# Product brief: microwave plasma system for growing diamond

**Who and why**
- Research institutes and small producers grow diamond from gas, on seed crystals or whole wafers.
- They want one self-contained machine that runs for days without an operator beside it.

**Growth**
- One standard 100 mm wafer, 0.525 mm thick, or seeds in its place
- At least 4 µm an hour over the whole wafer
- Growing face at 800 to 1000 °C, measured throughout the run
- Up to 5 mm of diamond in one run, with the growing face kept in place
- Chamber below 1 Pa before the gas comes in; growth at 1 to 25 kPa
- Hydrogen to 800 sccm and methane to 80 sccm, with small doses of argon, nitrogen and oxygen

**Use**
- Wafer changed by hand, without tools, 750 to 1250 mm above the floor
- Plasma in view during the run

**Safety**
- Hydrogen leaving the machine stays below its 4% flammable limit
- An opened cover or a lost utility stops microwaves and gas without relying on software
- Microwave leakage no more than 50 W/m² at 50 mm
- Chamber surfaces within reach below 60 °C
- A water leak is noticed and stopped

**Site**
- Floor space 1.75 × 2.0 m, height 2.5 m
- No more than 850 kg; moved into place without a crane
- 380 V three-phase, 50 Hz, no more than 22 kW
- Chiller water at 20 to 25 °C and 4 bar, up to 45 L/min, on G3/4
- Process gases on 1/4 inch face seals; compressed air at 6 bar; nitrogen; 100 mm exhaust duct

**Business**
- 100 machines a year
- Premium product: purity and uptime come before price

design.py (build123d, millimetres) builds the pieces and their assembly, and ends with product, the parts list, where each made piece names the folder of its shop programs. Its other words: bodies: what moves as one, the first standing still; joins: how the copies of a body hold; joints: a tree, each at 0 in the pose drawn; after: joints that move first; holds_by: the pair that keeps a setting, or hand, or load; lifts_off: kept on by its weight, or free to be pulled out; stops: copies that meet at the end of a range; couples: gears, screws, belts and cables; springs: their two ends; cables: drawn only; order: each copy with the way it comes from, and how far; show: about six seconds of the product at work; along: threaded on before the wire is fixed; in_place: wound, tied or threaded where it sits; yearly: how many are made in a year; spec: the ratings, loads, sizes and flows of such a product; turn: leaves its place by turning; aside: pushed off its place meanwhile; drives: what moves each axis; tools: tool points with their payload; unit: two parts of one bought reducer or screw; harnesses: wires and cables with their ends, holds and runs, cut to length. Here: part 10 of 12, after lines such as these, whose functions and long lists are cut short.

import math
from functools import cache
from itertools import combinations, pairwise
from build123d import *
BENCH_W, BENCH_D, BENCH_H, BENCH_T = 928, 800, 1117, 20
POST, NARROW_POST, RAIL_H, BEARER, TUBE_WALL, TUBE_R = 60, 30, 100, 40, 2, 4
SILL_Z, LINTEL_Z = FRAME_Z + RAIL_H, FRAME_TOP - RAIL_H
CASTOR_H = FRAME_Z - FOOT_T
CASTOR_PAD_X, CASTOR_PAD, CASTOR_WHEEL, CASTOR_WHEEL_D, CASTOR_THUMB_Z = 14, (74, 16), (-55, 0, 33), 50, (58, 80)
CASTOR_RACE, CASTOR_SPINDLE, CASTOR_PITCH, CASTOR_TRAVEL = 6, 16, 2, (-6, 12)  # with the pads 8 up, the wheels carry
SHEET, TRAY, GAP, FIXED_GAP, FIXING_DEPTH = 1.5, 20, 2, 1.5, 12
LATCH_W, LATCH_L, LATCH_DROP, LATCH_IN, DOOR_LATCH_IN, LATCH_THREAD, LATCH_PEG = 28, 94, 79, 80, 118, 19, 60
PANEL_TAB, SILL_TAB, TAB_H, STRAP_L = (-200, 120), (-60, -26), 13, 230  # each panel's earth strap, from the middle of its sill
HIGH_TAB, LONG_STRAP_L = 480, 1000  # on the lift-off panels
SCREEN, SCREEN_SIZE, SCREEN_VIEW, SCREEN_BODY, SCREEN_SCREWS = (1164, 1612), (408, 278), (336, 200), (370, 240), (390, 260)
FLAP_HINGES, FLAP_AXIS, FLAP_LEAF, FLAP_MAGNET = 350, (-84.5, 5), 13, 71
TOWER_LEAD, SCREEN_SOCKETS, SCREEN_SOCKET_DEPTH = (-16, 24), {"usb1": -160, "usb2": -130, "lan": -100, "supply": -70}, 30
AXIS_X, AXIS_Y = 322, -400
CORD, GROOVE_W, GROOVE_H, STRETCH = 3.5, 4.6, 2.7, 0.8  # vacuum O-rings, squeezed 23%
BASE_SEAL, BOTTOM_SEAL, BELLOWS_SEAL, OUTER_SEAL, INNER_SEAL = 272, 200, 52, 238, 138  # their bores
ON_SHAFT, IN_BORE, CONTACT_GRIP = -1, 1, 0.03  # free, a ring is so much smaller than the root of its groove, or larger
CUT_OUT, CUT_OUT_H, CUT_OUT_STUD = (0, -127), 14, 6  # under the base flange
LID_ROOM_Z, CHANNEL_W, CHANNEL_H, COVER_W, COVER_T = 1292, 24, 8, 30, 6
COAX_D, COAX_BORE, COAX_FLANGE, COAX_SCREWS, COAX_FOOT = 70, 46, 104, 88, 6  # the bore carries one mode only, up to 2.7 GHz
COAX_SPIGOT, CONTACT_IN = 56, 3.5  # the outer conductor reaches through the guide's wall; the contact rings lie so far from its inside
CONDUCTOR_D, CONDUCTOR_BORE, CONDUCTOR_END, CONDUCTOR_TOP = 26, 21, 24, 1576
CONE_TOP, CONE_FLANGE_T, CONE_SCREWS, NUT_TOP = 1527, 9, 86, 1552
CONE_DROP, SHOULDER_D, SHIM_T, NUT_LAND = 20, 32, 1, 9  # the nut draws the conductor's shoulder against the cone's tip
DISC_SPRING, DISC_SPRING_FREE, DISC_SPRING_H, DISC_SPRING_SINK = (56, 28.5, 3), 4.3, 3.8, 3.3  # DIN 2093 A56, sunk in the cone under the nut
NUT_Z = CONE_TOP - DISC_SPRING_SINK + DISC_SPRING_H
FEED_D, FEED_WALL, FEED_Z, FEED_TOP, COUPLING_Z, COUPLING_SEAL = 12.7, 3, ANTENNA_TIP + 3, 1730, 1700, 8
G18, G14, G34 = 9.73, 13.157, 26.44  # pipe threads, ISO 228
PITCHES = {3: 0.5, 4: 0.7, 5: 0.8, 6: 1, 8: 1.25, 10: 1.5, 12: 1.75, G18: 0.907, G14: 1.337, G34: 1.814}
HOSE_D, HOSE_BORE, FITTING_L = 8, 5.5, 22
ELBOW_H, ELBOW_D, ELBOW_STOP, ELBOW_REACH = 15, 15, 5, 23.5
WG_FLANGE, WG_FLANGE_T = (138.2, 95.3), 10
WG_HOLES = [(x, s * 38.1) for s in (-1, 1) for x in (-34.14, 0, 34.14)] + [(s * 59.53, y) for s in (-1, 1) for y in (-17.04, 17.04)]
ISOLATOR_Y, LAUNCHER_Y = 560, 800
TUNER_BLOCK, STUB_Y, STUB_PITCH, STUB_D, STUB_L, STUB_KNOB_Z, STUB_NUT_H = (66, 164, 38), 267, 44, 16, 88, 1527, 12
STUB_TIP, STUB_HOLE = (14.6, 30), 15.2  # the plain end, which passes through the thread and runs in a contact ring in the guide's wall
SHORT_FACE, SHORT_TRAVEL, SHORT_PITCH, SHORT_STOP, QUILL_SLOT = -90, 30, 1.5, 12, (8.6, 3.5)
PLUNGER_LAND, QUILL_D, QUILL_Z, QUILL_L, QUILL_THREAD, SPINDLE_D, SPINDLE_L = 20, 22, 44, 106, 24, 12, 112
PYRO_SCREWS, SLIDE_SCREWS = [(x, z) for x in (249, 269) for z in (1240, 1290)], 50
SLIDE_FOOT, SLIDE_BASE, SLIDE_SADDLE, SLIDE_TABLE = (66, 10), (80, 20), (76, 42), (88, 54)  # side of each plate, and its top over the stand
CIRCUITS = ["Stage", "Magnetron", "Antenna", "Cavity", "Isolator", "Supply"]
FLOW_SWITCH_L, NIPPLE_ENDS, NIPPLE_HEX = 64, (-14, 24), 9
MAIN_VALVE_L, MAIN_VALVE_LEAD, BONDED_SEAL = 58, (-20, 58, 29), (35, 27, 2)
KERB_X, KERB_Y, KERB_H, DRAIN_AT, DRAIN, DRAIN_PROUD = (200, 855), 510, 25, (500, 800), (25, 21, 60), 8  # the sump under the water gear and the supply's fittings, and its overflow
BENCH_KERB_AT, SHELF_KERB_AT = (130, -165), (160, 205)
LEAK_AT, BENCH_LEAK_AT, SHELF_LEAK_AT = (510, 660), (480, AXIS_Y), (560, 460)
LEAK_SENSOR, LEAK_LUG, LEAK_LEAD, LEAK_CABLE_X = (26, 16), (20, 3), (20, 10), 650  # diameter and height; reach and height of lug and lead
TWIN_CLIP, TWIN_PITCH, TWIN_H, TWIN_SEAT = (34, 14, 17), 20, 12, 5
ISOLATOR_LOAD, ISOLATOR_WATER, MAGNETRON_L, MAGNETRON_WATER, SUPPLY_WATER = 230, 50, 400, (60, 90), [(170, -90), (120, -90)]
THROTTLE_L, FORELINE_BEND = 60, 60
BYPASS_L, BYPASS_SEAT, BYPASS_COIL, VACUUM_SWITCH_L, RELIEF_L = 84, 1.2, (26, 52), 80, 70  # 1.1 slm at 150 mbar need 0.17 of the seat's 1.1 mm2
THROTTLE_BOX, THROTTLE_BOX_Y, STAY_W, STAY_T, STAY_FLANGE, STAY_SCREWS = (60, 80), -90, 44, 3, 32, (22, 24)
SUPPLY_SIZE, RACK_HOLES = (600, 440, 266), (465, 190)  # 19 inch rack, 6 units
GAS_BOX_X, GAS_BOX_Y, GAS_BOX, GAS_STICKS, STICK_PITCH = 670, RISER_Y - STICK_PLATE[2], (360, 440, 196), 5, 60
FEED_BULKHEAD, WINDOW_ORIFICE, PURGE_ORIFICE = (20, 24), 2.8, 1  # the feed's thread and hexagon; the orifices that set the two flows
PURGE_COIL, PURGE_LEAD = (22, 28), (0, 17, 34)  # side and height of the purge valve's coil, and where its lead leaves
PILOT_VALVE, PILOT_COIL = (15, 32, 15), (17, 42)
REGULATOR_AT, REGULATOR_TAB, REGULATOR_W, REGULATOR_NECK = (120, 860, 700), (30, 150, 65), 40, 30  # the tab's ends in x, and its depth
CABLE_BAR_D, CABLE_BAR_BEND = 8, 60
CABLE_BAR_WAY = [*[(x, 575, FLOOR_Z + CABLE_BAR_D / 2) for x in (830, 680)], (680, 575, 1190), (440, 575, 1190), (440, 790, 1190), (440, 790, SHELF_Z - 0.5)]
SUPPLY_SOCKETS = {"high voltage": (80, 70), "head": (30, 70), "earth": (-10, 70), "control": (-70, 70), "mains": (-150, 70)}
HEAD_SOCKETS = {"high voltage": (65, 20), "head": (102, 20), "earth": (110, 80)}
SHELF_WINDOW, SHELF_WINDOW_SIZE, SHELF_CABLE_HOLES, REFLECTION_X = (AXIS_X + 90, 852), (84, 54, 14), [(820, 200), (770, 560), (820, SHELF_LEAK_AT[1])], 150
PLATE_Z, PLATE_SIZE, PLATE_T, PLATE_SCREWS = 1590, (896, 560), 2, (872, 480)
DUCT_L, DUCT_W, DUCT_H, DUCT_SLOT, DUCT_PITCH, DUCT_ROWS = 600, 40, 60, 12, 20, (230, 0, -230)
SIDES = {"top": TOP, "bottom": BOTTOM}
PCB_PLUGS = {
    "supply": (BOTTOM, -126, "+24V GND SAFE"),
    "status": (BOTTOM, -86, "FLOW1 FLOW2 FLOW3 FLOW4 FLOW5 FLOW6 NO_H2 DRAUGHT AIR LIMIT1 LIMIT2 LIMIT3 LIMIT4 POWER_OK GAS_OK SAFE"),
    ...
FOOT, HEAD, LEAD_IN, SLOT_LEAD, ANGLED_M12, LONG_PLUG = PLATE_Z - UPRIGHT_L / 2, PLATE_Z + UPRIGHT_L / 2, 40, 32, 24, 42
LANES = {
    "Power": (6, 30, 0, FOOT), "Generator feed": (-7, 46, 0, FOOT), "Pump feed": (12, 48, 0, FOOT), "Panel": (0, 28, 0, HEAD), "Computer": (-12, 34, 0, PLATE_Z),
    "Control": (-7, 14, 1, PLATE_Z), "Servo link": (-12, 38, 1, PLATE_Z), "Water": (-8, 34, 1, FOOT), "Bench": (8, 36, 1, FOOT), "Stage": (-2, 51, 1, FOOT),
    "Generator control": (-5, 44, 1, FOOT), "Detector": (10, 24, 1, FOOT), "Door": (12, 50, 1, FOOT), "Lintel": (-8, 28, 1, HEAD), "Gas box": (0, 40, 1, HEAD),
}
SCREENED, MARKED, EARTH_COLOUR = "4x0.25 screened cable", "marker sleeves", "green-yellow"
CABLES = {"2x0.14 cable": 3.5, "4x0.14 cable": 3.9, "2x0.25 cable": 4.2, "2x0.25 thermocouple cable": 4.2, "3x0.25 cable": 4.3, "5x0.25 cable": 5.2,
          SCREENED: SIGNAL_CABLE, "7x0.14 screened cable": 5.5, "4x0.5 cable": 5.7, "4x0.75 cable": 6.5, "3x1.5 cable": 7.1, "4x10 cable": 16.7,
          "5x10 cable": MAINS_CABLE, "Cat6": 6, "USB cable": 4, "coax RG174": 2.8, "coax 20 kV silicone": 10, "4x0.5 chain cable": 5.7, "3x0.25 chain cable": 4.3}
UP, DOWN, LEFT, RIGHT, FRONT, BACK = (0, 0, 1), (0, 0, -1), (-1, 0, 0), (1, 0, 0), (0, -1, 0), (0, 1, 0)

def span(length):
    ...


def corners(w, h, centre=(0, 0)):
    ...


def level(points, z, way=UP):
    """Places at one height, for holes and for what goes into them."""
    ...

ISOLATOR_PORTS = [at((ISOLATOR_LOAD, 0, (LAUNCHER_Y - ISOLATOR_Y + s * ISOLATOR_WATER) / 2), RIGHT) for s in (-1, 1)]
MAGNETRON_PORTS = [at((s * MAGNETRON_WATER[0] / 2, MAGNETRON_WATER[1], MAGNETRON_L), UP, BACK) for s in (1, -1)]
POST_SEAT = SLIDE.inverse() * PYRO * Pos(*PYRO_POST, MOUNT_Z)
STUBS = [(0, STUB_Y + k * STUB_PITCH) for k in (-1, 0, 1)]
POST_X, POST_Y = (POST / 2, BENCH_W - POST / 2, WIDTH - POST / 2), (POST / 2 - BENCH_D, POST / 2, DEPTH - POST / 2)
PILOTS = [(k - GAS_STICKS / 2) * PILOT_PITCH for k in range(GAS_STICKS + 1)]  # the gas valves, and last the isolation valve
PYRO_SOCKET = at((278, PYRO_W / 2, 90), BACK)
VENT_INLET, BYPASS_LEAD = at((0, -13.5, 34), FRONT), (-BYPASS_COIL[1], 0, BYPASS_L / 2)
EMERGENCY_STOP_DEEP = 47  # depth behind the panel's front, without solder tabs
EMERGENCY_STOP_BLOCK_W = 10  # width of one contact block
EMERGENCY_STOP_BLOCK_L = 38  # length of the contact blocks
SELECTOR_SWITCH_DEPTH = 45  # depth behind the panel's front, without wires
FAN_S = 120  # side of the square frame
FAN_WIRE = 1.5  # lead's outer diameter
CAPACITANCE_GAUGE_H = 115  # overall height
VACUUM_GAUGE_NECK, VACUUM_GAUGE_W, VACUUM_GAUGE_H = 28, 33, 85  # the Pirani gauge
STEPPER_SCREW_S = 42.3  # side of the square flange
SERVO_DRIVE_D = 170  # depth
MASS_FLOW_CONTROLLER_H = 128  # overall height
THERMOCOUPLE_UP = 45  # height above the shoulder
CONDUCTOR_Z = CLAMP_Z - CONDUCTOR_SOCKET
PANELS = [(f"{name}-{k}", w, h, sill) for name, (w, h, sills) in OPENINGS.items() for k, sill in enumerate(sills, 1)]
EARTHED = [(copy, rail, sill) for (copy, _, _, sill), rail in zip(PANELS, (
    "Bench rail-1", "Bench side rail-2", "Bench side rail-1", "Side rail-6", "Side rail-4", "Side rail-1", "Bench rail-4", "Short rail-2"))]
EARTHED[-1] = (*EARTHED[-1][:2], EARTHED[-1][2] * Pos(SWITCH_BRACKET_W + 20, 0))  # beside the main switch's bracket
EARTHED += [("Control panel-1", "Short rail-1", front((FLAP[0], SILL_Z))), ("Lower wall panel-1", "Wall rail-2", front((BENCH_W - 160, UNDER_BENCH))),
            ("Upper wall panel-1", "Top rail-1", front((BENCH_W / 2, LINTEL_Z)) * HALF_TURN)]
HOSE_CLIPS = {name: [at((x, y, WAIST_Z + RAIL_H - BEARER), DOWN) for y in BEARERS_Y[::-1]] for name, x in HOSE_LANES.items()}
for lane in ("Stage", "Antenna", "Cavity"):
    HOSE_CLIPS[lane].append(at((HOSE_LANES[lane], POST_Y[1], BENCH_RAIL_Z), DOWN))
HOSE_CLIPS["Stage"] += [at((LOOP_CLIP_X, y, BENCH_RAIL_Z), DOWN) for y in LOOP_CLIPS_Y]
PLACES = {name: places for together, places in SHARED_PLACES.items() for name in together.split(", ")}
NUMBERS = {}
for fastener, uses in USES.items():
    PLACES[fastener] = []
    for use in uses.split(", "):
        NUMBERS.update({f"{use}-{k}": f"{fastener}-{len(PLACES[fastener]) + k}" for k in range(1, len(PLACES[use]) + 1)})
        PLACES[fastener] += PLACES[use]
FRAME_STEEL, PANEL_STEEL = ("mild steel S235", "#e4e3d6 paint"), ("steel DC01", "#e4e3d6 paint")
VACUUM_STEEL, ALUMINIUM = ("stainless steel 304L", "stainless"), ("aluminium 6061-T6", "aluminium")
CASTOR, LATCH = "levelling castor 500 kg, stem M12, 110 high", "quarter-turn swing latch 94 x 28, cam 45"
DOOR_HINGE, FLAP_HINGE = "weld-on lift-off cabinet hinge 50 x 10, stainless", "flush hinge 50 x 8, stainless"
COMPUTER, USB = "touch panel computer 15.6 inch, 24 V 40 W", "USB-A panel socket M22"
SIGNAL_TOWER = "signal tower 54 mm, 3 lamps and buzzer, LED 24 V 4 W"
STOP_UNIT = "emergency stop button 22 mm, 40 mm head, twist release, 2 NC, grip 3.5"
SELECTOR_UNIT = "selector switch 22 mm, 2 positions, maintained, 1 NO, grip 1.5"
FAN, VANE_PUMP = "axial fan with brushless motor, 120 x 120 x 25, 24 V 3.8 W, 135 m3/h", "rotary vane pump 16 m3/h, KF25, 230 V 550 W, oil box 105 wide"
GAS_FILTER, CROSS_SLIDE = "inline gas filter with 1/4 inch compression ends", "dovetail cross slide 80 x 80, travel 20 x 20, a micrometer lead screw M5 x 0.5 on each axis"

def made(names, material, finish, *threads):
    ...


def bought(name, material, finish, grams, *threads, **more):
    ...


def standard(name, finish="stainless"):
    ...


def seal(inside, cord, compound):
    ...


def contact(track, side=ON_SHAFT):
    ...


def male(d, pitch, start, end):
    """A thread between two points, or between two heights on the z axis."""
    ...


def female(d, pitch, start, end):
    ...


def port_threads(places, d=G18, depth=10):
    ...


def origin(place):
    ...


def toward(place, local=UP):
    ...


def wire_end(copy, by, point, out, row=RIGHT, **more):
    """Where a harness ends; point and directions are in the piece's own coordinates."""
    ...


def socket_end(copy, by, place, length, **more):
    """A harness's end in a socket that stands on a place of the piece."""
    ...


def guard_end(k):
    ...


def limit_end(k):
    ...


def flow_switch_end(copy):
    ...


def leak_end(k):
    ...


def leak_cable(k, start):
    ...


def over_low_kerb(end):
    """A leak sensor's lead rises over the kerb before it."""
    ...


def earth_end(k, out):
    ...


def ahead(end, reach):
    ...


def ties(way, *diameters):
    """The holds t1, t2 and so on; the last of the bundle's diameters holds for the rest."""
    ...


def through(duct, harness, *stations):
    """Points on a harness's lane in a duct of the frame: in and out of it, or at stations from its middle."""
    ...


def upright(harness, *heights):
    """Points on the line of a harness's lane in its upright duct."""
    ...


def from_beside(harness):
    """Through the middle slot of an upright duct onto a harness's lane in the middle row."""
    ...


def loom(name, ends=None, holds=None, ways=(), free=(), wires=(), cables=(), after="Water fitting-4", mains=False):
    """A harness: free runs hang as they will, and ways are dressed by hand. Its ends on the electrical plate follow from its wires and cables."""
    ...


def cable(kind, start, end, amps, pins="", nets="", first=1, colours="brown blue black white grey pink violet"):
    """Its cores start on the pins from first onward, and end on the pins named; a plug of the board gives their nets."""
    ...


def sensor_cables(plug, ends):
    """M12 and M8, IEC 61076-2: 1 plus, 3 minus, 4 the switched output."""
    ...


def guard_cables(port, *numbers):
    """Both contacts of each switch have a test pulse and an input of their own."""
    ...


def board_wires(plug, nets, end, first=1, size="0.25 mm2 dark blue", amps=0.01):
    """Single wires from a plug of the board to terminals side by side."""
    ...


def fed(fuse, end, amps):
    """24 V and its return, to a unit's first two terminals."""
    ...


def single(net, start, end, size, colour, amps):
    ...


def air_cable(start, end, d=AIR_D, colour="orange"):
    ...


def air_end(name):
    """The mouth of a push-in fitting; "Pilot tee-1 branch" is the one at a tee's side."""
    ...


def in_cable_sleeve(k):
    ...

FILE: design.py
def magnetron_harness():
    """10 kV in a screened cable with 20 kV plugs; the filament transformer's primary and the thermal cut-out; and the bond of the earthed anode."""
    ends, clear = {}, CABLE_BAR_D / 2 + 8
    for unit, copy, sockets, z, way in (("supply", "High voltage supply-1", SUPPLY_SOCKETS, -SUPPLY_SIZE[0], DOWN), ("head", "Magnetron head-1", HEAD_SOCKETS, MAGNETRON_L, UP)):
        angled = {"exit": DOWN} if unit == "head" else {}
        ends |= {f"{unit} cathode": wire_end(copy, "push-pull 1", (*sockets["high voltage"], z + 25 * way[2]), way, **angled),
                 f"{unit} filament": wire_end(copy, "M23 6", (*sockets["head"], z + 25 * way[2]), way, **angled),
                 f"{unit} anode": wire_end(copy, "ring M6", (*sockets["earth"], z + 4 * way[2]), BACK, way)}
    _, (x, y, _), _, (left, _, high), *_ = CABLE_BAR_WAY
    seats = [((x, y - clear, 880), UP), ((x, y - clear, 1080), UP), ((x - 120, y - clear, high), LEFT), ((left - clear, y + 120, high), BACK)]
    return loom("Magnetron", ends, {f"t{k}": {"tie": "Cable bar-1", "at": point, "along": way} for k, (point, way) in enumerate(seats, 1)},
                free=[["supply cathode", 235, "t1", 202, "t2", 185, "t3", 235, "t4", 340, (400, 845, 1250), "head cathode"], ["supply filament", 235, "t1"],
                      ["supply anode", 265, "t1"], ["t4", 340, (424, 860, 1250), "head filament"], ["t4", 275, (430, 840, 1250), (432, 838, 1300), "head anode"]],
                wires=[single("PE", "supply anode", "head anode", 6, EARTH_COLOUR, 1.5)],
                cables=[cable("coax 20 kV silicone", "supply cathode", "head cathode", 1.5),
                        cable("4x0.75 cable", "supply filament", "head filament", 2.5, "1 2 4 5", "FIL1 FIL2 HOT1 HOT2")])


# 24 V, 9 A: the safety controller frees the stage's drive while the stop button is out. With all nine guards shut and the cavity cool it also frees the
# loading lift's drive, pulls in both main contactors and feeds the relays of the interlock board; it won't start again if a mirror contact has stayed open.
#   What                                       Driven or read by                      Harness
#   stop button                                safety controller, two channels        Panel
#   nine guard switches                        safety controller, two channels each   Bench, Lintel, Panel
#   thermal switch                             safety controller                      Bench
#   main contactors, their mirror contacts     safety controller                      Control
#   lift motor, its brake and encoder          servo drive                            Lift motor
#   stage motor                                stepper drive                          Stage
#   four limit sensors                         interlock board, digital module        Bench, Stage
#   of these, loading lift shut                interlock board, K1 and K2             Bench
#   vacuum switch                              interlock board, K1 and K2             Bench
#   six flow switches                          interlock board, K1 and K2             Water
#   reflected power                            interlock board, K1                    Detector
#   both hydrogen detectors, draught           interlock board, K1 and K2             Gas box
#   air pressure for pilots and window         interlock board, K1 and K2             Lintel
#   flow of the window's air                   interlock board, K1                    Lintel
#   flow of the pump's nitrogen                interlock board, K1 and K2             Water
#   six pilot valves, vent valve               interlock board                        Gas box, Bench
#   generator's interlock and set power        interlock board                        Generator control
#   five flow controllers, throttle valve      PLC, RS-485                            Gas box, Bench
#   selector, signal tower                     PLC                                    Panel
#   three leak sensors                         PLC                                    Water, Detector
#   water stop valve, shut on a leak           PLC                                    Water
#   pump's nitrogen valve, shut to pump down   PLC                                    Water
#   bypass valve                               analogue module                        Bench
#   both gauges, pyrometer, water probes       analogue module                        Bench, Water
#   panel computer, two fans                   fuse terminals                         Computer, Door

def control_harness():
    servo = wire_end("Servo drive-1", "pluggable 3.81 3", (8, -17, SERVO_DRIVE_D - 2), UP, BACK)
    (x, y, z), (far, side, low) = upright("Control", PLATE_Z + LANES["Control"][0])[0], ahead(servo, 30)
    signal, coil = (0.25, "dark blue", 0.02), (0.75, "dark blue", 0.5)
    outputs = {"ENABLE": "stepper control.6", "STO": "servo.3", "MAIN1": "first a1", "MAIN2": "second a1", "SAFE": "board supply.3"}
    return loom("Control", {"servo": servo}, None, [["servo", (far, side, low), (far, side + 25, low), (x, side + 25, PLATE_Z), (x, y + 15, PLATE_Z), (x, y, z)]], wires=[
        single("+24V", "supply out.1", "fuse top1.1", 4, "dark blue", 9), single("GND", "supply out.2", "fuse top1.2", 4, "white", 9),
        single("GND>PE", "supply out.3", "mains top12", 4, EARTH_COLOUR, 0),  # the supply's second minus terminal: PELV to IEC 60204-1
        *fed("top2", "safety work", 1), *fed("top3", "plc control", 2.2), *fed("top4", "digital outputs", 0.2), *fed("top5", "analogue control", 0.5),
        *fed("top6", "board supply", 1), *fed("bottom1", "servo", 0.6), *fed("bottom2", "stepper control", 1.2),
        *[single(net, f"safety work.{k}", end, *coil) for k, (net, end) in enumerate(outputs.items(), 3)],
        single("GND", "fuse bottom3.2", "first a2", 0.75, "white", 0.5), single("GND", "fuse bottom4.2", "second a2", 0.75, "white", 0.5),
        single("MIRROR0", "safety work.8", "first mirror1", *signal), single("MIRROR1", "first mirror2", "second mirror2", *signal),
        single("MIRROR2", "second mirror1", "safety work.9", *signal),
        *[single(net, f"plc control.{k}", f"stepper control.{k}", *signal) for k, net in enumerate(("STEP", "DIRECTION", "COMMON"), 3)],
        *board_wires("status", PCB_PLUGS["status"][2], "digital inputs"), *board_wires("commands", PCB_PLUGS["commands"][2], "digital outputs", 3),
        *board_wires("control", "VACUUM CLEAR", "plc permits"), *board_wires("proofs", "COOLING PURGE", "plc permits", 3),
        *board_wires("control", "VS COIL8", "starter coil", amps=0.17),
        *board_wires("control", "ON READY", "plc control", 6), *board_wires("control", "SET FORWARD REFLECTED", "analogue control", 3)])


def servo_link():
    servo = wire_end("Servo drive-1", "RJ45", (8, 28.6, SERVO_DRIVE_D - 3), UP, BACK)
    (far, y, z), inlet = ahead(servo, 55), from_beside("Servo link")
    return loom("Servo link", {"servo": servo}, None, [["servo", (far, y, z), (far, y, PLATE_Z), (inlet[0][0], y, PLATE_Z), *inlet]], cables=[cable("Cat6", "plc drive", "servo", 0.1)])


def computer_end(port, by):
    return wire_end("Screen housing-1", by, (SCREEN_SOCKETS[port], -SCREEN_BODY[1] / 2, -SCREEN_SOCKET_DEPTH), FRONT, keyed=MARKED)


def computer_harness():
    ends, inlet, z = {"lan": computer_end("lan", "RJ45"), "computer": computer_end("supply", "pluggable 3.81 2")}, from_beside("Computer"), 1435
    fork, x = (*ends["lan"]["at"][:2], z), inlet[0][0]
    return loom("Computer", ends, None, [["lan", fork, (fork[0] - 30, 85, z), (x, 85, z + 40), (x, 72, PLATE_Z), *inlet], ["computer", (*ends["computer"]["at"][:2], z), fork]],
                wires=fed("top7", "computer", 1.7), cables=[cable("Cat6", "plc lan1", "lan", 0.1)], after=NUMBERS["Tower screw-3"])


def usb_harness():
    ends = {**{f"usb{k}": computer_end(f"usb{k}", "USB-A") for k in (1, 2)},
            **{f"socket{k}": wire_end(f"USB socket-{k}", "USB-A", (0, 0, -24), DOWN, keyed=MARKED) for k in (1, 2)}}
    holds, z = ties("usb", 8), 1435
    (x, y, _), upper, lower = holds["t1"]["at"], (*ends["usb1"]["at"][:2], z), ahead(ends["socket1"], 55)
    return loom("USB sockets", ends, holds, [["usb1", upper, (x, y, z - 15), "t1", (x, y, 1170), (*lower[:2], 1080), lower, "socket1"],
                                             ["usb2", (*ends["usb2"]["at"][:2], z), upper], ["socket2", ahead(ends["socket2"], 55), lower]],
                cables=[cable("USB cable", f"usb{k}", f"socket{k}", 0.5) for k in (1, 2)], after=NUMBERS["Tower screw-3"])


def panel_harness():
    """Stop button, selector, signal tower and the door's guard."""
    ends = {"guard9": guard_end(9), "tower": wire_end("Tower body-1", "lead", (*TOWER_LEAD, 0), DOWN)}
    for word, s in SIDES.items():
        ends[f"button {word}"] = wire_end("Stop button contacts-1", "ferrule", (0, s * EMERGENCY_STOP_BLOCK_L / 2, 8 - EMERGENCY_STOP_DEEP), (0, s, 0), pitch=EMERGENCY_STOP_BLOCK_W)
        ends[f"selector {word}"] = wire_end("Selector contacts-1", "ferrule", (0, s * 20, 8 - SELECTOR_SWITCH_DEPTH), (0, s, 0))
    holds = ties("controls", 3.5, 8, 10)
    (x, y, _), (_, _, z) = holds["t2"]["at"], holds["t3"]["at"]
    drops = [[name, ahead(end, 25), (x, y, ahead(end, 25)[2])] for name, end in ends.items() if end["by"] == "ferrule"]
    return loom("Panel", ends, holds,
                [["guard9", ahead(ends["guard9"], 39), (*holds["t1"]["at"][:2], ends["guard9"]["at"][2]), "t1", (*holds["t1"]["at"][:2], 1430), (x, y, 1460), "t2", (x, y, z),
                  "t3", "t4", (1000, y, z), (975, 100, HEAD + 40), *upright("Panel", HEAD + 40, HEAD)], ["tower", ahead(ends["tower"], 140), (x, y, z)], *drops],
                wires=[*[single(f"STOP{k}{word[0].upper()}", f"safety stop.{2 * k - (s > 0)}", f"button {word}.{k}", 0.5, "dark blue", 0.03) for k in (1, 2) for word, s in SIDES.items()],
                       *[single(f"SELECT{k}", f"plc selector.{k}", f"selector {word}", 0.5, "dark blue", 0.01) for k, word in enumerate(SIDES, 1)]],
                cables=[*guard_cables("door", 9), cable("5x0.25 cable", "plc lamps", "tower", 0.2, "1 2 3 4 5", "RED GND AMBER GREEN BUZZER")], after=NUMBERS["Tower screw-3"])


def generator_control():
    """Interlock, set power and forward power."""
    supply = wire_end("High voltage supply-1", "D-sub 15", (*SUPPLY_SOCKETS["control"], -SUPPLY_SIZE[0] - 6), DOWN)
    turn_up, trunk = ahead(supply, 75), through("trunk", "Generator control", -37, DUCT_L / 2, DUCT_L / 2 + 30)
    return loom("Generator control", {"supply": supply}, None, [["supply", turn_up, (turn_up[0], *trunk[0][1:]), *trunk, *upright("Generator control", trunk[0][2], FOOT)]],
                cables=[cable("7x0.14 screened cable", "board generator", "supply", 0.05, "1 8 9 2 3 4 5")])


def detector_lead():
    """Reflected power, from the isolator; and the leak sensor on the shelf."""
    ends = {"detector": wire_end("Isolator-1", "SMA", (REFLECTION_X, 0, (LAUNCHER_Y - ISOLATOR_Y) / 2 - 60), DOWN), "leak3": leak_end(3)}
    holds, (hole, _, second) = ties("detector", *2 * [CABLES["coax RG174"]], CABLES["3x0.25 cable"]), SHELF_CABLE_HOLES
    (_, y, z), bend, trunk = holds["t1"]["at"], ahead(ends["detector"], 40), through("trunk", "Detector", -250, DUCT_L / 2, DUCT_L / 2 + 50)
    lane, _, low = trunk[0]
    return loom("Detector", ends, holds,
                [["detector", bend, (bend[0], y, z), "t1", "t2", (hole[0] - 80, y, z), (hole[0] - 45, hole[1], z + 20), (*hole, z + 20), (*hole, low), *trunk,
                  *upright("Detector", low, FOOT)],
                 ["leak3", *over_low_kerb(ends["leak3"]), "t3", (second[0] - 35, second[1], z + 25), (*second, z + 25), (*second, low),
                  (POST_X[1] - DUCT_W / 2, second[1], low), (lane, second[1] + DUCT_PITCH, low)]],
                cables=[cable("coax RG174", "board detector", "detector", 0.01, "1 2"), leak_cable(3, "plc sump3")])


def water_harness():
    """The flow switches of water and purge, both probes, the leak sensors on the floors, the stop valve and the purge valve; the network cable joins them on the floor."""
    ends = {**{f"flow{k}": wire_end(f"Flow switch-{k}", "M12 4", (36, 0, FLOW_SWITCH_L / 2), RIGHT, BACK, exit=DOWN, keyed=MARKED) for k in range(1, len(CIRCUITS) + 1)},
            **{f"probe{k}": wire_end(f"Water probe-{k}", "lead", (0, 0, THERMOCOUPLE_UP), UP) for k in (1, 2)},
            "valve": wire_end("Water stop valve-1", "lead", MAIN_VALVE_LEAD, LEFT, UP), "ballast": wire_end("Purge valve-1", "lead", PURGE_LEAD, BACK),
            "leak1": leak_end(1), "leak2": leak_end(2), "purge": flow_switch_end("Purge flow switch-1"), "network": wire_end("Network socket-1", "RJ45", (0, 0, -36), DOWN)}
    floor, rise = through("floor", "Water")[1:], through("signals", "Water")
    (_, y, z), x = floor[0], ahead(ends["flow1"], ANGLED_M12)[0]
    fork, foot = (x, y + 45, z + 30), (*rise[0][:2], z)
    drop, (side, rear, high), holds = ahead(ends["valve"], 36), ahead(ends["purge"], 65), ties("leak", CABLES["3x0.25 cable"])
    over_kerb = {"leak1": [(LEAK_AT[0], KERB_Y + 60, z)], "purge": [(side, rear, high), (side, rear - 60, high), (side, KERB_Y + 140, z + 15)],
                 "valve": [drop, (*drop[:2], z)], "probe1": [], "probe2": []}
    slots, low = through("floor", "Water", -50, -90, -130, -190, -270), holds["t1"]["at"][2]
    under, (front_slot, _, _) = ahead(ends["ballast"], 70), through("floor", "Water", -230)[0]
    return loom("Water", ends, holds,
                [*[[name, (x, end["at"][1], fork[2]), fork] for name, end in ends.items() if "flow" in name],
                 *[[name, *way, *[(slot, KERB_Y, z + 15)] * bool(way), (slot, y + DUCT_W / 2, z), (slot, y, z)] for (name, way), (slot, _, _) in zip(over_kerb.items(), slots)],
                 ["leak2", (LEAK_CABLE_X, BENCH_LEAK_AT[1], low), "t1", (LEAK_CABLE_X, BENCH_KERB_AT[1] - 15, z), (LEAK_CABLE_X, -50, z), "t2",
                  (LEAK_CABLE_X, y - DUCT_W, z), (LEAK_CABLE_X, y - 8, z), (LEAK_CABLE_X + DUCT_PITCH, y, z)],
                 ["ballast", under, (front_slot, under[1], z), (front_slot, y - 8, z), (front_slot + DUCT_PITCH, y, z)],
                 ["network", ahead(ends["network"], 60), foot],
                 [fork, (x - 10, y, z), *floor, foot, *rise, *upright("Water", FOOT - 120, FOOT)]],
                cables=[*sensor_cables("flow1", "flow1 flow2 flow3"), *sensor_cables("flow2", "flow4 flow5 flow6"), cable("Cat6", "plc lan2", "network", 0.1),
                        leak_cable(1, "plc leak"), leak_cable(2, "plc sump2"), *sensor_cables("purge", "purge"),
                        cable("2x0.25 cable", "plc leak", "valve", 0.35, "1 2", "WATER GND", 4), cable("2x0.25 cable", "plc leak", "ballast", 0.13, "1 2", "NITROGEN GND", 6),
                        *[cable("2x0.25 thermocouple cable", "analogue probes", f"probe{k}", 0.01, "1 2", f"TC{k}+ TC{k}-", 2 * k - 1, "black white") for k in (1, 2)]])


def bench_harness():
    """Gauges, vacuum switch, pyrometer, throttle, bypass and vent valves, the cavity's thermal switch, the loading lift's limits and three guards."""
    ends = {"gauge": wire_end("Process gauge-1", "D-sub 9", (0, 0, CAPACITANCE_GAUGE_H), UP, keyed=MARKED),
            "pirani": wire_end("Pirani gauge-1", "D-sub 9", (0, 0, VACUUM_GAUGE_H), UP, keyed=MARKED),
            "vent": wire_end("Vent valve-1", "M8 3", (0, 0, 86), UP), "pyrometer": socket_end("Pyrometer-1", "M12 4", PYRO_SOCKET, 10, keyed=MARKED, fitted_in_place=True),
            "throttle": wire_end("Throttle valve-1", "M12 4", (0, THROTTLE_BOX_Y - THROTTLE_BOX[1] / 2 - 10, THROTTLE_L / 2), FRONT, keyed=MARKED),
            "thermal": wire_end("Thermal switch-1", "lead", (0, 0, CUT_OUT_H), UP), "bypass": wire_end("Bypass valve-1", "lead", BYPASS_LEAD, LEFT, UP),
            "vacuum": wire_end("Vacuum switch-1", "M12 4", (0, 0, VACUUM_SWITCH_L + 10), UP, keyed=MARKED),
            **{f"limit{k}": limit_end(k) for k in (1, 2)}, **{f"guard{k}": guard_end(k) for k in (1, 2, 3)}}
    holds = ties("bench", 10, 10, 10, 10, 12, 14, 20) | in_cable_sleeve(1)
    (_, front_y, z), (_, rear_y, _), (x, _, low) = (holds[name]["at"] for name in ("t1", "t3", "t7"))
    trunk, high = through("trunk", "Bench"), z - 2

    def rising(name, reach, y=None):
        """Out of the plug, and up to the loom."""
        bend = ahead(ends[name], reach)
        return [name, bend, (bend[0], y or bend[1], z)]

    return loom("Bench", ends, holds,
                [[*rising("guard3", 35, front_y), "t1", "t2", (x, front_y, z), (x, -570, z), "t5", (x, AXIS_Y, high), "t6", (x, -240, high), (x, -190, high), (x, -110, low), "t7",
                  (x, 110, low), *trunk, *upright("Bench", trunk[0][2], FOOT)],
                 rising("throttle", 75, front_y), rising("guard1", 35, front_y), [*rising("guard2", 45), (x, -570, z)], ["vent", ahead(ends["vent"], 50), (600, front_y, z)],
                 ["gauge", ahead(ends["gauge"], 70), (x, AXIS_Y, high)], ["pirani", ahead(ends["pirani"], 75), (x, -240, high)],
                 ["sleeve", (*holds["sleeve"]["at"][:2], z - 45), (x, -190, high)], rising("thermal", 40, front_y),
                 ["vacuum", ahead(ends["vacuum"], 75), (150, front_y - 20, z), (120, front_y, z)],
                 ["bypass", ahead(ends["bypass"], 40), (150, -300, 962), (175, -170, 1040), (260, rear_y, z), "t3"],
                 *[[*rising(f"limit{k}", rear_y - ends[f"limit{k}"]["at"][1]), "t3", "t4", (x - 70, rear_y, z), (x, -190, high)] for k in (1, 2)]],
                [["pyrometer", 160, "sleeve"]],
                cables=[*[cable(SCREENED, f"analogue {name}", name, 0.1, pins, f"+24V GND {name.upper()} {name.upper()}_RETURN")
                          for name, pins in (("gauge", "4 9 1 8"), ("pirani", "3 4 5 8"), ("pyrometer", "1 3 4 2"))],
                        cable(SCREENED, "plc throttle", "throttle", 0.8, "1 3 4 2", "+24V GND THROTTLE_A THROTTLE_B"), *sensor_cables("lift", "limit1 limit2"),
                        cable("2x0.25 cable", "board lift", "vent", 0.17, "1 3", first=7), *guard_cables("bench", 1, 2, 3),
                        cable("2x0.14 cable", "safety thermal", "thermal", 0.03, "1 2", "COOL1 COOL2"), *sensor_cables("vacuum", "vacuum"),
                        cable("4x0.14 cable", "analogue bypass", "bypass", 0.3, "1 2 3 4", "+24V GND BYPASS BYPASS_RETURN")])


def stage_harnesses():
    """Motor and limits ride on the loading lift; their loop of chain cable hangs beside it, and is renewed at a plug pair under the bench."""
    ends = {"motor": wire_end("Stepper motor-1", "mould", (0, -STEPPER_SCREW_S / 2, -42.6), FRONT), "limit3": limit_end(3), "limit4": limit_end(4)}
    holds, trunk = ties("stage", 10), through("trunk", "Stage")
    (x, _, z), phases = holds["t2"]["at"], {"nets": "A+ A- B+ B-", "colours": "black green red blue"}
    pair, limits = {"on": "Wall rail-2", "by": "Micro-Fit 2x5", "at": [x, POST - 10, z]}, {3: 5, 4: 8}  # each limit's first pin
    loop = loom("Stage loop", {**ends, "plug": {**pair, "out": FRONT, "mates": "Stage.socket"}}, holds,
                free=[["motor", 130, "t1", 935, [520, -450, 660], [580, -300, 560], [635, -140, 780], "t2", 75, "plug"],
                      ["limit3", 250, (335, -600, 800), (360, -520, 765), "t1"], ["limit4", 325, (335, -620, 840), (360, -530, 765), "t1"]],
                cables=[cable("4x0.5 chain cable", "plug", "motor", 1.7, "1 2 3 4", **phases),
                        *[cable("3x0.25 chain cable", "plug", f"limit{k}", 0.06, "1 3 4", f"VS GND LIMIT{k}", pin) for k, pin in limits.items()]])
    fixed = loom("Stage", {"socket": {**pair, "out": BACK, "mates": "Stage loop.plug"}}, None, [["socket", (x, 115, z), *trunk, *upright("Stage", trunk[0][2], FOOT)]],
                 cables=[cable("4x0.5 cable", "stepper motor", "socket", 1.7, "1 2 3 4", **phases),
                         *[cable("3x0.25 cable", "board stage", "socket", 0.06, f"{pin} {pin + 1} {pin + 2}", first=pin - 4) for pin in limits.values()]])
    return [fixed, loop]


def lintel_harness():
    """The cabinet's five panel guards, and the air's pressure and flow switches; the pilot air's hose is tied in with them."""
    ends = {**{f"guard{k}": guard_end(k) for k in range(4, 9)}, "regulator": air_end("Air tee-1 branch"), "pilots": air_end("Pilot fitting-13"),
            "air": wire_end("Air regulator-1", "M8 4", (-19, -REGULATOR_W / 2 - 12, -REGULATOR_W / 2), LEFT, BACK, keyed=MARKED),
            "cooling": flow_switch_end("Air flow switch-1")}
    holds = ties("lintel", 9, 10, 10, 10, 11, 12, 11, 7)
    corner, inlet = upright("Lintel", holds["t7"]["at"][2], HEAD)
    fork, (_, y, z) = (corner[0], *holds["t7"]["at"][1:]), holds["t8"]["at"]
    return loom("Lintel", ends, holds,
                [["t6", "t7", fork, corner, inlet], ["guard4", ahead(ends["guard4"], 35), (ahead(ends["guard4"], 35)[0], y, z), "t8", "t9", fork],
                 ["guard8", ahead(ends["guard8"], 30), (ends["guard8"]["at"][0], y, z)]],
                [{"via": ["t1", 343, "t2", 262, "t3", 262, "t4", 265, (90, 890, 1880), "t5", 282, "t6"], "cover": "spiral"},
                 ["regulator", 270, (130, 920, 760), "t1"], ["t6", 280, (590, 875, 1830), "pilots"], ["air", 270, (45, 825, 720), "t1"],
                 ["cooling", 275, (200, 870, 790), "t1"],
                 ["guard6", 250, (80, 860, 1140), "t2"], ["guard5", 235, "t5"], ["guard7", 280, (320, 870, 1900), "t6"]],
                cables=[*guard_cables("sides", 4, 5, 6), *guard_cables("rear", 7, 8), *sensor_cables("air", "air cooling"), air_cable("regulator", "pilots")])


def gas_harness():
    """Pilot valves, hydrogen detectors, draught switch, and the flow controllers' bus, which goes from plug to plug inside the box."""
    ends = {**{f"pilot{k}": wire_end(f"Pilot valve-{k}", "lead", (0, 0, PILOT_COIL[1]), UP, pitch=3) for k in range(1, len(PILOTS) + 1)},
            **{name: wire_end(copy, "M12 4", (0, 0, 50), UP, keyed=MARKED) for name, copy in (("hydrogen", "Hydrogen detector-1"), ("draught", "Draught switch-1"))}}
    plugs = {f"controller{k}": wire_end(f"Flow controller-{k}", "D-sub 9", (0, 0, MASS_FLOW_CONTROLLER_H), UP, keyed="alike: one bus", fitted_in_place=True) for k in range(1, GAS_STICKS + 1)}
    (x, y, top), (_, bus_y, bus_z) = origin(PLACES["Bus gland"][0]), ahead(plugs["controller1"], 48)
    fork, high, bus = (x + 30, y - 30, HEAD + 65), HEAD + 10, list(zip("+24V GND GAS_A GAS_B".split(), "7 4 6 1".split(), "brown blue black white".split()))
    roof = wire_end("Hydrogen detector-2", "M12 4", (0, 0, 50), UP, keyed=MARKED)
    return loom("Gas box", {**ends, **plugs, "roof": roof, "strip": {"by": "strip", "at": [x, bus_y, bus_z + 40], "along": DOWN}},
                {"gland": {"by": "Bus gland-1", "at": [x, y, top + 5], "along": UP}},
                [*[[name, (*end["at"][:2], high), (x - 30, end["at"][1], high), fork] for name, end in ends.items()],
                 *[[name, ahead(end, 48), (x, bus_y, bus_z), "strip"] for name, end in plugs.items()], ["roof", ahead(roof, 90), fork],
                 ["strip", (x, bus_y, bus_z + 90), (x, y, top - 60), "gland", (x, y, high), fork, *upright("Gas box", fork[2], HEAD)]],
                wires=[*[[net, f"board pilots.{k + 1}", f"pilot{k // 2 + 1}.{k % 2 + 1}", "0.25 mm2 " + ("red", "black")[k % 2], 0.05] for k, net in enumerate(PCB_PLUGS["pilots"][2].split())],
                       *[single(net, a, b, 0.25, colour, 0.6) for k, (net, pin, colour) in enumerate(bus, 1) for a, b in pairwise([f"strip.{k}", *[f"{name}.{pin}" for name in plugs]])]],
                cables=[*sensor_cables("gas", "hydrogen draught"), *sensor_cables("cabinet", "roof"),
                        cable(SCREENED, "plc gas", "strip", 0.6, "1 2 3 4", " ".join(net for net, *_ in bus))])


def door_harness():
    """Both fans and the door's earth wire cross the hinge in one loop."""
    ends = {**{f"fan{k}": wire_end(f"Fan frame-{k}", "lead", (0, -FAN_S / 2, FAN_WIRE / 2), FRONT, pitch=FAN_WIRE) for k in (1, 2)},
            "door": wire_end("Earth nut-1", "ring M4", (0, 0, 3.2), RIGHT, UP), "earth": earth_end(2, LEFT)}
    holds = ties("door", 4.5, 6, 6, 6, 4.5, 4.5, 4.5, 4.5, 3.7, 3.7, 4.5)
    x, y, z = holds["t11"]["at"]
    return loom("Door", ends, holds, [["t8", (*holds["t8"]["at"][:2], 1020), (x, y, z - 40), "t11", (x, y, z + 35), *upright("Door", FOOT - 45, FOOT)]],
                [{"via": ["fan2", 165, "t1", 222, "t2", 232, "t3", 260, [1490, 850, 255], "t4", 160, "t5", 332, "t6", 220, "t7", 402, "t8"], "cover": "braid"},
                 ["fan1", 150, "t3"], ["door", 138, "t9", 312, "t10", 255, "t2"], ["t4", 190, (1440, 870, 390), "earth"]],
                [*[[net, f"fuse bottom{3 + 2 * k}.{pin}", f"fan{k}.{pin}", f"AWG24 {colour}", 0.16] for k in (1, 2) for pin, net, colour in ((1, "+24V", "red"), (2, "GND", "black"))],
                 single("PE", "earth", "door", 2.5, f"{EARTH_COLOUR} flex", 0)], after="@door")

def earth_strap(k):
    """From the frame to a panel. A lift-off panel is stood on the floor beside its opening with the strap on, which takes 850 at most;
    when it is shut, the slack lies along the sill or hangs behind it."""
    ends = {word: wire_end(NUMBERS[f"{word.title()} tab-{k}"], "spade 6.3", (0, 0, TAB_H), UP) for word in ("sill", "panel")}
    _, rail, sill = EARTHED[k - 1]
    slack = [(-110, 70, -35), (-250, 10, -40), (-340, 60, -45), (-150, 180, -50)] if sill.position.Z == SILL_Z else [(-80, 70, -60), (-130, -150, -85), (-195, 100, -70)]
    if rail == "Side rail-4":  # on the shelf, and away from the magnetron
        slack = [(-10, 70, -35), (130, 10, -40), (220, 60, -40), (40, 180, -40)]
    way = [LONG_STRAP_L, *[origin(sill * Pos(*point)) for point in slack]] if k <= len(PANELS) else [STRAP_L]
    return loom(f"Earth strap {k}", ends, free=[["sill", *way, "panel"]], wires=[single("PE", "sill", "panel", 4, f"{EARTH_COLOUR} flex", 0)])


def mouth(copy):
    """Where a hose leaves its push-in fitting."""
    return wire_end(copy, "fitting", (ELBOW_REACH, 0, ELBOW_H), RIGHT, BACK) if "elbow" in copy else wire_end(copy, "fitting", (0, 0, FITTING_L), UP)


def in_clip(place, side):
    return {"by": f"Hose clip-{PLACES['Hose clip'].index(place) + 1}", "at": origin(place * Pos(side * TWIN_PITCH / 2, 0, TWIN_H)), "along": toward(place, BACK)}


def in_sleeve(k):
    return {"by": f"Hose sleeve-{k}", "at": origin(PLACES["Hose sleeve"][k - 1] * Pos(0, 0, -BENCH_T / 2)), "along": UP}


def hose(name, start, *way):
    """A water hose from a fitting through holds and points to another fitting."""
    lengths, holds = iter(HOSE_LENGTHS[name]), {}
    run = ["start", next(lengths)]
    for item in way[:-1]:
        if isinstance(item, dict):
            holds[f"h{len(holds) + 1}"] = item
            run += [f"h{len(holds)}", next(lengths)]
        else:
            run.append(item)
    return {"name": name, "after": "Water fitting-4", "ends": {"start": mouth(start), "end": mouth(way[-1])}, "holds": holds, "runs": [[*run, "end"]],
            "cables": [{"kind": "PU hose 8x5.5", "d": HOSE_D, "colour": "blue", "from": "start", "to": "end"}]}


def circuit(name, feed, back):
    """The feed from its valve and the return to its flow switch lie side by side in the clips, and then go their own ways."""
    k = CIRCUITS.index(name) + 1
    return [hose(f"{name} {word}", f"Manifold fitting-{n}", *[in_clip(clip, side) for clip in HOSE_CLIPS.get(name, [])], *way)
            for word, n, side, way in (("feed", k, 1, feed), ("return", k + len(CIRCUITS), -1, back))]


def axis_joint(name, kind, base, place, **more):
    """A joint along a place's z, which moves the body of the same name."""
    return {"name": name, "type": kind, "on": base, "moves": name, "at": origin(place), "axis": toward(place), **more}


# Free lengths of the water hoses from hold to hold
HOSE_LENGTHS = {
    "Stage feed": [1025, 290, 480, 245, 103, 1000],
    "Stage return": [975, 290, 480, 245, 103, 900, 235],
    "Platform link": [330],
    "Magnetron feed": [935, 33.6],
    "Magnetron return": [905, 33.6],
    "Antenna feed": [1030, 290, 480, 295, 546],
    "Antenna return": [975, 290, 480, 320, 508],
    "Cavity feed": [1015, 290, 480, 392],
    "Jacket link": [140, 42],
    "Cavity return": [965, 290, 480, 335, 355],
    "Isolator feed": [1005, 290, 190, 130],
    "Isolator return": [990, 290, 155, 130],
    "Supply feed": [535],
    "Supply return": [625],
}
FLANGE_THREADS = port_threads(level(WG_HOLES, 0, DOWN), 6, WG_FLANGE_T)
MAIN_VALVE_THREADS = male(G34, PITCHES[G34], 0, NIPPLE_ENDS[0]), female(G34, PITCHES[G34], MAIN_VALVE_L, MAIN_VALVE_L - 16)
AISLE = (495, 820)
PANEL_TILTS = [25, 3.5, 25, 25, 25, 25, 25, 25]  # the bench's right panel meets the USB sockets
PANEL_BODIES = ["loading panel", "bench right panel", "bench left panel", "electrics panel", "magnetron panel", "pump panel", "gas panel", "supply panel"]
SHORT_TURNS = 360 * SHORT_TRAVEL / SHORT_PITCH

product = {
    "name": "MPCVD diamond growth system",
    "yearly": 100,
    "pieces": {
        # Frame
        **made("Left post, Middle post, Right post, Rear post, Rear middle post, Bench post", *FRAME_STEEL),
        **made("Top rail, Rear rail, Side rail, Wall rail, Short rail, Bench rail, Bench side rail, Bearer", *FRAME_STEEL),
        **made("Foot plate, Bench lug, Bench floor, Cabinet floor, Shelf, Roof, Water service plate, Power service plate", *FRAME_STEEL),
        **made("Panel pin, Keeper, Door keeper, Rack post, Rack runner", *FRAME_STEEL),
        **made("Bench top", "aluminium 6061-T6", "aluminium"),
        "Rivet nut": bought("rivet nut M6, flat head, as set", "steel", "zinc steel", 4, female(6, 1, -4.5, -11)),
        "Castor stem": bought(CASTOR, "steel", "zinc steel", 160, male(12, 1.75, CASTOR_H, CASTOR_H + 15)),
        "Castor body": bought(CASTOR, "aluminium A380", "#d9d8cf paint", 600,
                              female(CASTOR_SPINDLE, CASTOR_PITCH, (CASTOR_PAD_X, 0, CASTOR_PAD[1] + CASTOR_TRAVEL[1]), (CASTOR_PAD_X, 0, CASTOR_THUMB_Z[0] + CASTOR_TRAVEL[0]))),
        "Castor pad": bought(CASTOR, "steel", "black rubber", 240, male(CASTOR_SPINDLE, CASTOR_PITCH, CASTOR_PAD[1], CASTOR_THUMB_Z[0])),
        "Castor thumb wheel": bought(CASTOR, "PA6", "#7a1c14 plastic", 50),
        "Castor wheel": bought(CASTOR, "PA6", "black plastic", 70),
        # Panels and door
        **made("Bench front panel, Bench side panel, Upper side panel, Pump panel, Wide rear panel, Narrow rear panel", *PANEL_STEEL),
        **made("Side door, Lower wall panel, Upper wall panel, Control panel, Keyboard pocket", *PANEL_STEEL),
        **made("Guide collar", "aluminium 6061-T6", "black anodised"),
        "Latch housing": bought(LATCH, "zinc", "black paint", 70, male(LATCH_THREAD, 1, 0, -TRAY - 2)),
        "Latch nut": bought(LATCH, "steel", "zinc steel", 8, female(LATCH_THREAD, 1, 0, 5)),
        "Latch handle": bought(LATCH, "zinc", "black paint", 38),
        "Latch cam": bought(LATCH, "steel", "zinc steel", 22),
        "Post hinge": bought(DOOR_HINGE, "stainless steel 304", "stainless", 26),
        "Door hinge": bought(DOOR_HINGE, "stainless steel 304", "stainless", 19),
        "Fan frame": bought(FAN, "pbt, glass-filled", "black plastic", 101.5),
        "Fan rotor": bought(FAN, "pbt, glass-filled, on a steel ring magnet", "dark grey plastic", 70.0),
        "Fan guard": bought("wire finger guard 120", "steel", "chrome", 30),
        "Button screw M4x35": standard("ISO7380 M4x35", "blackened steel"),
        "Fan nut": standard("ISO10511 M4"),
        "Earth tab": bought("weld-on earth tab 6.3 x 0.8, foot 24 x 10", "stainless steel 304", "stainless", 2),
        "Button screw M4x12": standard("ISO7380 M4x12"),
        "Earth nut": standard("ISO4032 M4"),
        "Button screw M3x6": standard("ISO7380 M3x6"),
        "Button screw M6x16": standard("ISO7380 M6x16"),
        # Controls
        **made("Flap frame", "aluminium 6061-T6", "#2a0f0c paint"),
        **made("Flap stay", "aluminium 5052-H32", "#2a0f0c paint"),
        **made("Flap pane, Badge", "acrylic", "black plastic"),
        **made("Legend plate", "aluminium 5052-H32", "aluminium"),
        "Keyboard": bought("compact wireless keyboard, 290 x 108", "ABS", "black plastic", 300),
        "Flap pull": bought("flush pull 90 x 34", "ABS", "black plastic", 10),
        "Flap magnet": {"bought": "MAGNET 10x5"},
        "Flap hinge": bought(FLAP_HINGE, "stainless steel 304", "stainless", 20, *[female(3, 0.5, (x, FLAP_LEAF, -5), (x, FLAP_LEAF, -2)) for x in span(38)]),
        "Flap leaf": bought(FLAP_HINGE, "stainless steel 304", "stainless", 17),
        "Screen housing": bought(COMPUTER, "aluminium", "black paint", 4000, *[female(4, 0.7, (x, y, 0), (x, y, 6)) for x, y in corners(*SCREEN_SCREWS)]),
        "Screen glass": bought(COMPUTER, "glass", "#2f6db8 plastic", 250),
        "Stop guard": bought("guard for a 22 mm emergency stop button", "PA6", "#e8cb2e plastic", 30),
        "Stop button body": bought(STOP_UNIT, "pa6", "black plastic", 14, male(22, 1.5, -13, -0.5)),
        "Stop button head": bought(STOP_UNIT, "pa6", "red plastic", 14),
        "Stop button contacts": bought(STOP_UNIT, "pa6", "grey plastic", 28),
        "Selector head": bought(SELECTOR_UNIT, "pa6", "chrome", 12, male(22, 1.5, -2, -16)),
        "Selector handle": bought(SELECTOR_UNIT, "pa6", "black plastic", 7),
        "Ring nut": bought("ring nut M22 x 1.5 for panel switches and sockets", "PA6-GF30 V0", "grey plastic", 2.5, female(22, 1.5, 0, -5)),
        "Selector contacts": bought(SELECTOR_UNIT, "pa6", "grey plastic", 20),
        "USB socket": bought(USB, "PA6", "black plastic", 14, male(22, 1.5, 0, -24)),
        "USB cap": bought("dust cap for a USB panel socket", "TPE", "black rubber", 4),
        "Mouse": bought("optical mouse, USB 5 V", "ABS", "black plastic", 85),
        "Mouse plug": bought("moulded USB-A plug of the mouse", "PVC", "black plastic", 6),
        "Tower body": bought(SIGNAL_TOWER, "ABS", "white plastic", 195),
        "Tower green lens": bought(SIGNAL_TOWER, "PC", "#1fe0d0 plastic", 40),
        "Tower frosted lens": bought(SIGNAL_TOWER, "PC", "#c9d0cc plastic", 40),
        "Flap leaf screw": standard("ISO10642 M3x8", "blackened steel"),
        "Flap hinge screw": standard("ISO7380 M3x5"),
        "Button screw M4x6": standard("ISO7380 M4x6"),
        "Clinch nut M4": standard("CLINCH M4"),
        "Clinch nut M6": standard("CLINCH M6"),
        # Cavity
        **made("Base flange, Base cover, Neck, Neck flange, Pump stub, Gauge stub, Tube stub, Lower flange, Cavity wall, Water jacket, Jacket baffle, Water boss", *VACUUM_STEEL),
        **made("Upper flange, View port, Pyrometer port, Lid, Inner cover, Outer cover, Air cover", *VACUUM_STEEL),
        "Viewport flange": bought("vacuum viewport KF25, view 20", "stainless steel 304", "stainless", 49),
        "Viewport glass": bought("vacuum viewport KF25, view 20", "glass", "clear", 3.0),
        "Sight flange": bought("vacuum viewport CF16, view 12", "stainless steel 304", "stainless", 56.0),
        "Sight glass": bought("vacuum viewport CF16, view 12", "glass", "clear", 0.9),
        "Copper gasket": bought("CF copper gasket CF16", "copper", "copper", 2.7),
        "Water elbow": bought("all-metal push-in elbow G1/8 for 8 mm water or air tube, 16 bar", "brass", "nickel", 26, male(G18, PITCHES[G18], 0, -6)),
        "Jumper fitting": bought("compact straight push-in water fitting G1/4 for 8 mm tube, 10 bar", "PBT and brass", "black plastic", 9, male(G14, PITCHES[G14], 0, -COVER_T)),
        "Window elbow": bought(f"push-in L fitting G1/8 for 6 mm air tube, with a {WINDOW_ORIFICE} mm orifice: 300 L/min at 3.8 bar", "brass", "nickel", 14,
                               male(G18, PITCHES[G18], 0, -6)),
        "Bleed screw": bought("bleed screw M5 with captive sealing ring", "stainless steel 304", "stainless", 2, male(5, PITCHES[5], 0, -5)),
        "Lid jumper": bought("PU hose 8 x 5.5, 123 long", "rubber PU", "#12307a plastic", 4, tube=HOSE_D),
        "Converter hose": bought("PU hose 8 x 5.5, 172 long", "rubber PU", "#12307a plastic", 6, tube=HOSE_D),
        "Jacket hose": bought("PU hose 8 x 5.5, 123 long", "rubber PU", "#12307a plastic", 4, tube=HOSE_D),
        "Base seal": seal(BASE_SEAL, CORD, "FKM"),
        "Cap screw M8x20": standard("ISO4762 M8x20"),
        "Cap screw M8x35": standard("ISO4762 M8x35"),
        "Cap screw M8x40": standard("ISO4762 M8x40"),
        # Window and antenna
        **made("Window ring", "quartz glass", "clear"),
        **made("Antenna cone, Antenna cap, Antenna plate, Antenna shim", "copper OFHC", "copper"),
        **made("Inner conductor", "copper OFHC", "nickel", male(CONDUCTOR_D, 1.5, NUT_TOP - NUT_LAND - CONDUCTOR_Z, CONE_TOP - CONDUCTOR_Z - 3)),
        **made("Antenna nut", *VACUUM_STEEL, female(CONDUCTOR_D, 1.5, 0, NUT_TOP - NUT_Z)),
        "Disc spring": bought(f"disc spring DIN 2093 A56, {' x '.join(map(str, DISC_SPRING))}, free height {DISC_SPRING_FREE}", "spring steel", "blackened steel", 43),
        **made("Divider tube, Water head", *VACUUM_STEEL),
        **made("Feed tube, Gas tube", "stainless steel 316L", "stainless"),
        "Gas coupling": bought("vacuum quick coupling 12.7 with a 1/4 inch compression end", "stainless steel 316", "stainless", 260),
        "Gas filter": bought(GAS_FILTER, "stainless steel 316", "stainless", 240),
        "Gas filter shell": bought(GAS_FILTER, "aluminium", "#1d4a73 paint", 120),
        "Gas grommet": bought("flanged grommet 54 for a 20 hole", "rubber EPDM", "black rubber", 17),
        "Outer window seal": seal(OUTER_SEAL, CORD, "FFKM"),
        "Inner window seal": seal(INNER_SEAL, CORD, "FFKM"),
        "Water seal": seal(CONDUCTOR_END, 2, "EPDM"),
        "Feed seal": seal(FEED_D, 2, "EPDM"),
        "Sunk screw M5x20": standard("ISO10642 M5x20"),
        "Feed circlip": bought("retaining ring for a 1/2 inch shaft, groove 11.9 x 1", "stainless spring steel", "stainless", 0.5, flexible=True),
        "Set screw M4x6": standard("ISO4026 M4x6"),
        # Microwave line
        **made("Converter guide, Tuner guide", "aluminium 6063-T6", "aluminium"),
        **made("Guide flange, Water bar, Converter rib, Lower saddle, Upper saddle, Converter cone, Short housing", *ALUMINIUM),
        **made("Tuner block", *ALUMINIUM, *[female(STUB_D, 1, (0, y - STUB_Y, TUNER_BLOCK[2]), (0, y - STUB_Y, 0)) for _, y in STUBS]),
        **made("Outer conductor", *VACUUM_STEEL),
        **made("Tuning stub", "brass C360", "silver", male(STUB_D, 1, -2, STUB_TIP[1] - STUB_L)),
        **made("Stub nut", "brass C360", "nickel", female(STUB_D, 1, 0, STUB_NUT_H)),
        **made("Short plunger", "brass C360", "brass"),
        **made("Short slider", "PEEK", "#b9a98a plastic"),
        **made("Short quill", "brass C360", "brass", female(SPINDLE_D, SHORT_PITCH, QUILL_L, QUILL_L - QUILL_THREAD)),
        **made("Short spindle", "stainless steel 303", "stainless", male(SPINDLE_D, SHORT_PITCH, -SPINDLE_L, -8)),
        "Coax contact ring": contact(COAX_SPIGOT),
        "Cone contact ring": contact(COAX_BORE),
        "Stub contact ring": contact(STUB_TIP[0], IN_BORE),
        "Flexible guide": bought("seamless flexible waveguide WR340, 150 long, CPR340 flanges, 10 kW", "silver-plated bronze", "black paint", 1900, *FLANGE_THREADS),
        "Isolator": bought("microwave isolator WR340, 2.45 GHz, 10 kW, with water load and reflected-power detector", "aluminium", "aluminium", 6500,
                           *port_threads(ISOLATOR_PORTS), *FLANGE_THREADS),
        "Magnetron head": bought("magnetron head 2.45 GHz, 10 kW, WR340, water-cooled, with filament transformer and thermal cut-out", "aluminium and steel", "grey paint", 24000,
                                 *port_threads(MAGNETRON_PORTS), *FLANGE_THREADS),
        "High voltage supply": bought("magnetron supply 19 inch 6U, 380 V in, 10 kV 1.5 A out, water-cooled", "aluminium and steel", "dark grey paint", 55000,
                                      *port_threads(level(SUPPLY_WATER, -SUPPLY_SIZE[0], DOWN))),
        "Spindle inner ring": {"bought": "BEARING 6001"},
        "Spindle outer ring": {"bought": "BEARING 6001"},
        **made("Short cap", *ALUMINIUM),
        **made("Handwheel ring", *ALUMINIUM),
        "Handwheel": bought("disc handwheel 104, bore 12 with a flat", "bakelite", "black plastic", 260),
        "Handwheel washer": bought("shaft end washer M5, 20 x 3, zinc steel", "steel", "zinc steel", 7),
        "Tie bolt": standard("ISO4762 M8x75"),
        "Cap screw M6x20": standard("ISO4762 M6x20"),
        "Flange screw": standard("ISO4762 M6x30"),
        "Flange nut": standard("ISO4032 M6"),
        "Cap screw M6x12": standard("ISO4762 M6x12"),
        "Cap screw M4x16": standard("ISO4762 M4x16"),
        "Short stop screw": bought("dog-point set screw ISO 4028 M12 x 20, 45H, with locking patch", "hardened steel", "blackened steel", 13, male(12, PITCHES[12], 20, 4)),
        "Sunk screw M4x10": standard("ISO10642 M4x10"),
        "Cap screw M5x12": standard("ISO4762 M5x12"),
        "Button screw M6x10": standard("ISO7380 M6x10"),
        # Pyrometer
        **made("Stand base, Stand plate", *ALUMINIUM),
        **made("Pyrometer post", "stainless steel 303", "stainless", male(8, 1.25, -2.5, -10)),
        **made("Pyrometer mount", "aluminium 6061-T6", "black anodised"),
        "Slide foot": bought(CROSS_SLIDE, "aluminium", "aluminium", 115, *port_threads(level(corners(SLIDE_SCREWS, SLIDE_SCREWS), 0, DOWN), 5, SLIDE_FOOT[1])),
        "Cross slide": bought(CROSS_SLIDE, "aluminium", "black anodised", 245),
        "Slide saddle": bought(CROSS_SLIDE, "aluminium", "black anodised", 310),
        "Slide table": bought(CROSS_SLIDE, "aluminium", "black anodised", 265, *port_threads([POST_SEAT], 8, 12)),
        "Micrometer": bought(CROSS_SLIDE, "steel", "chrome", 60),
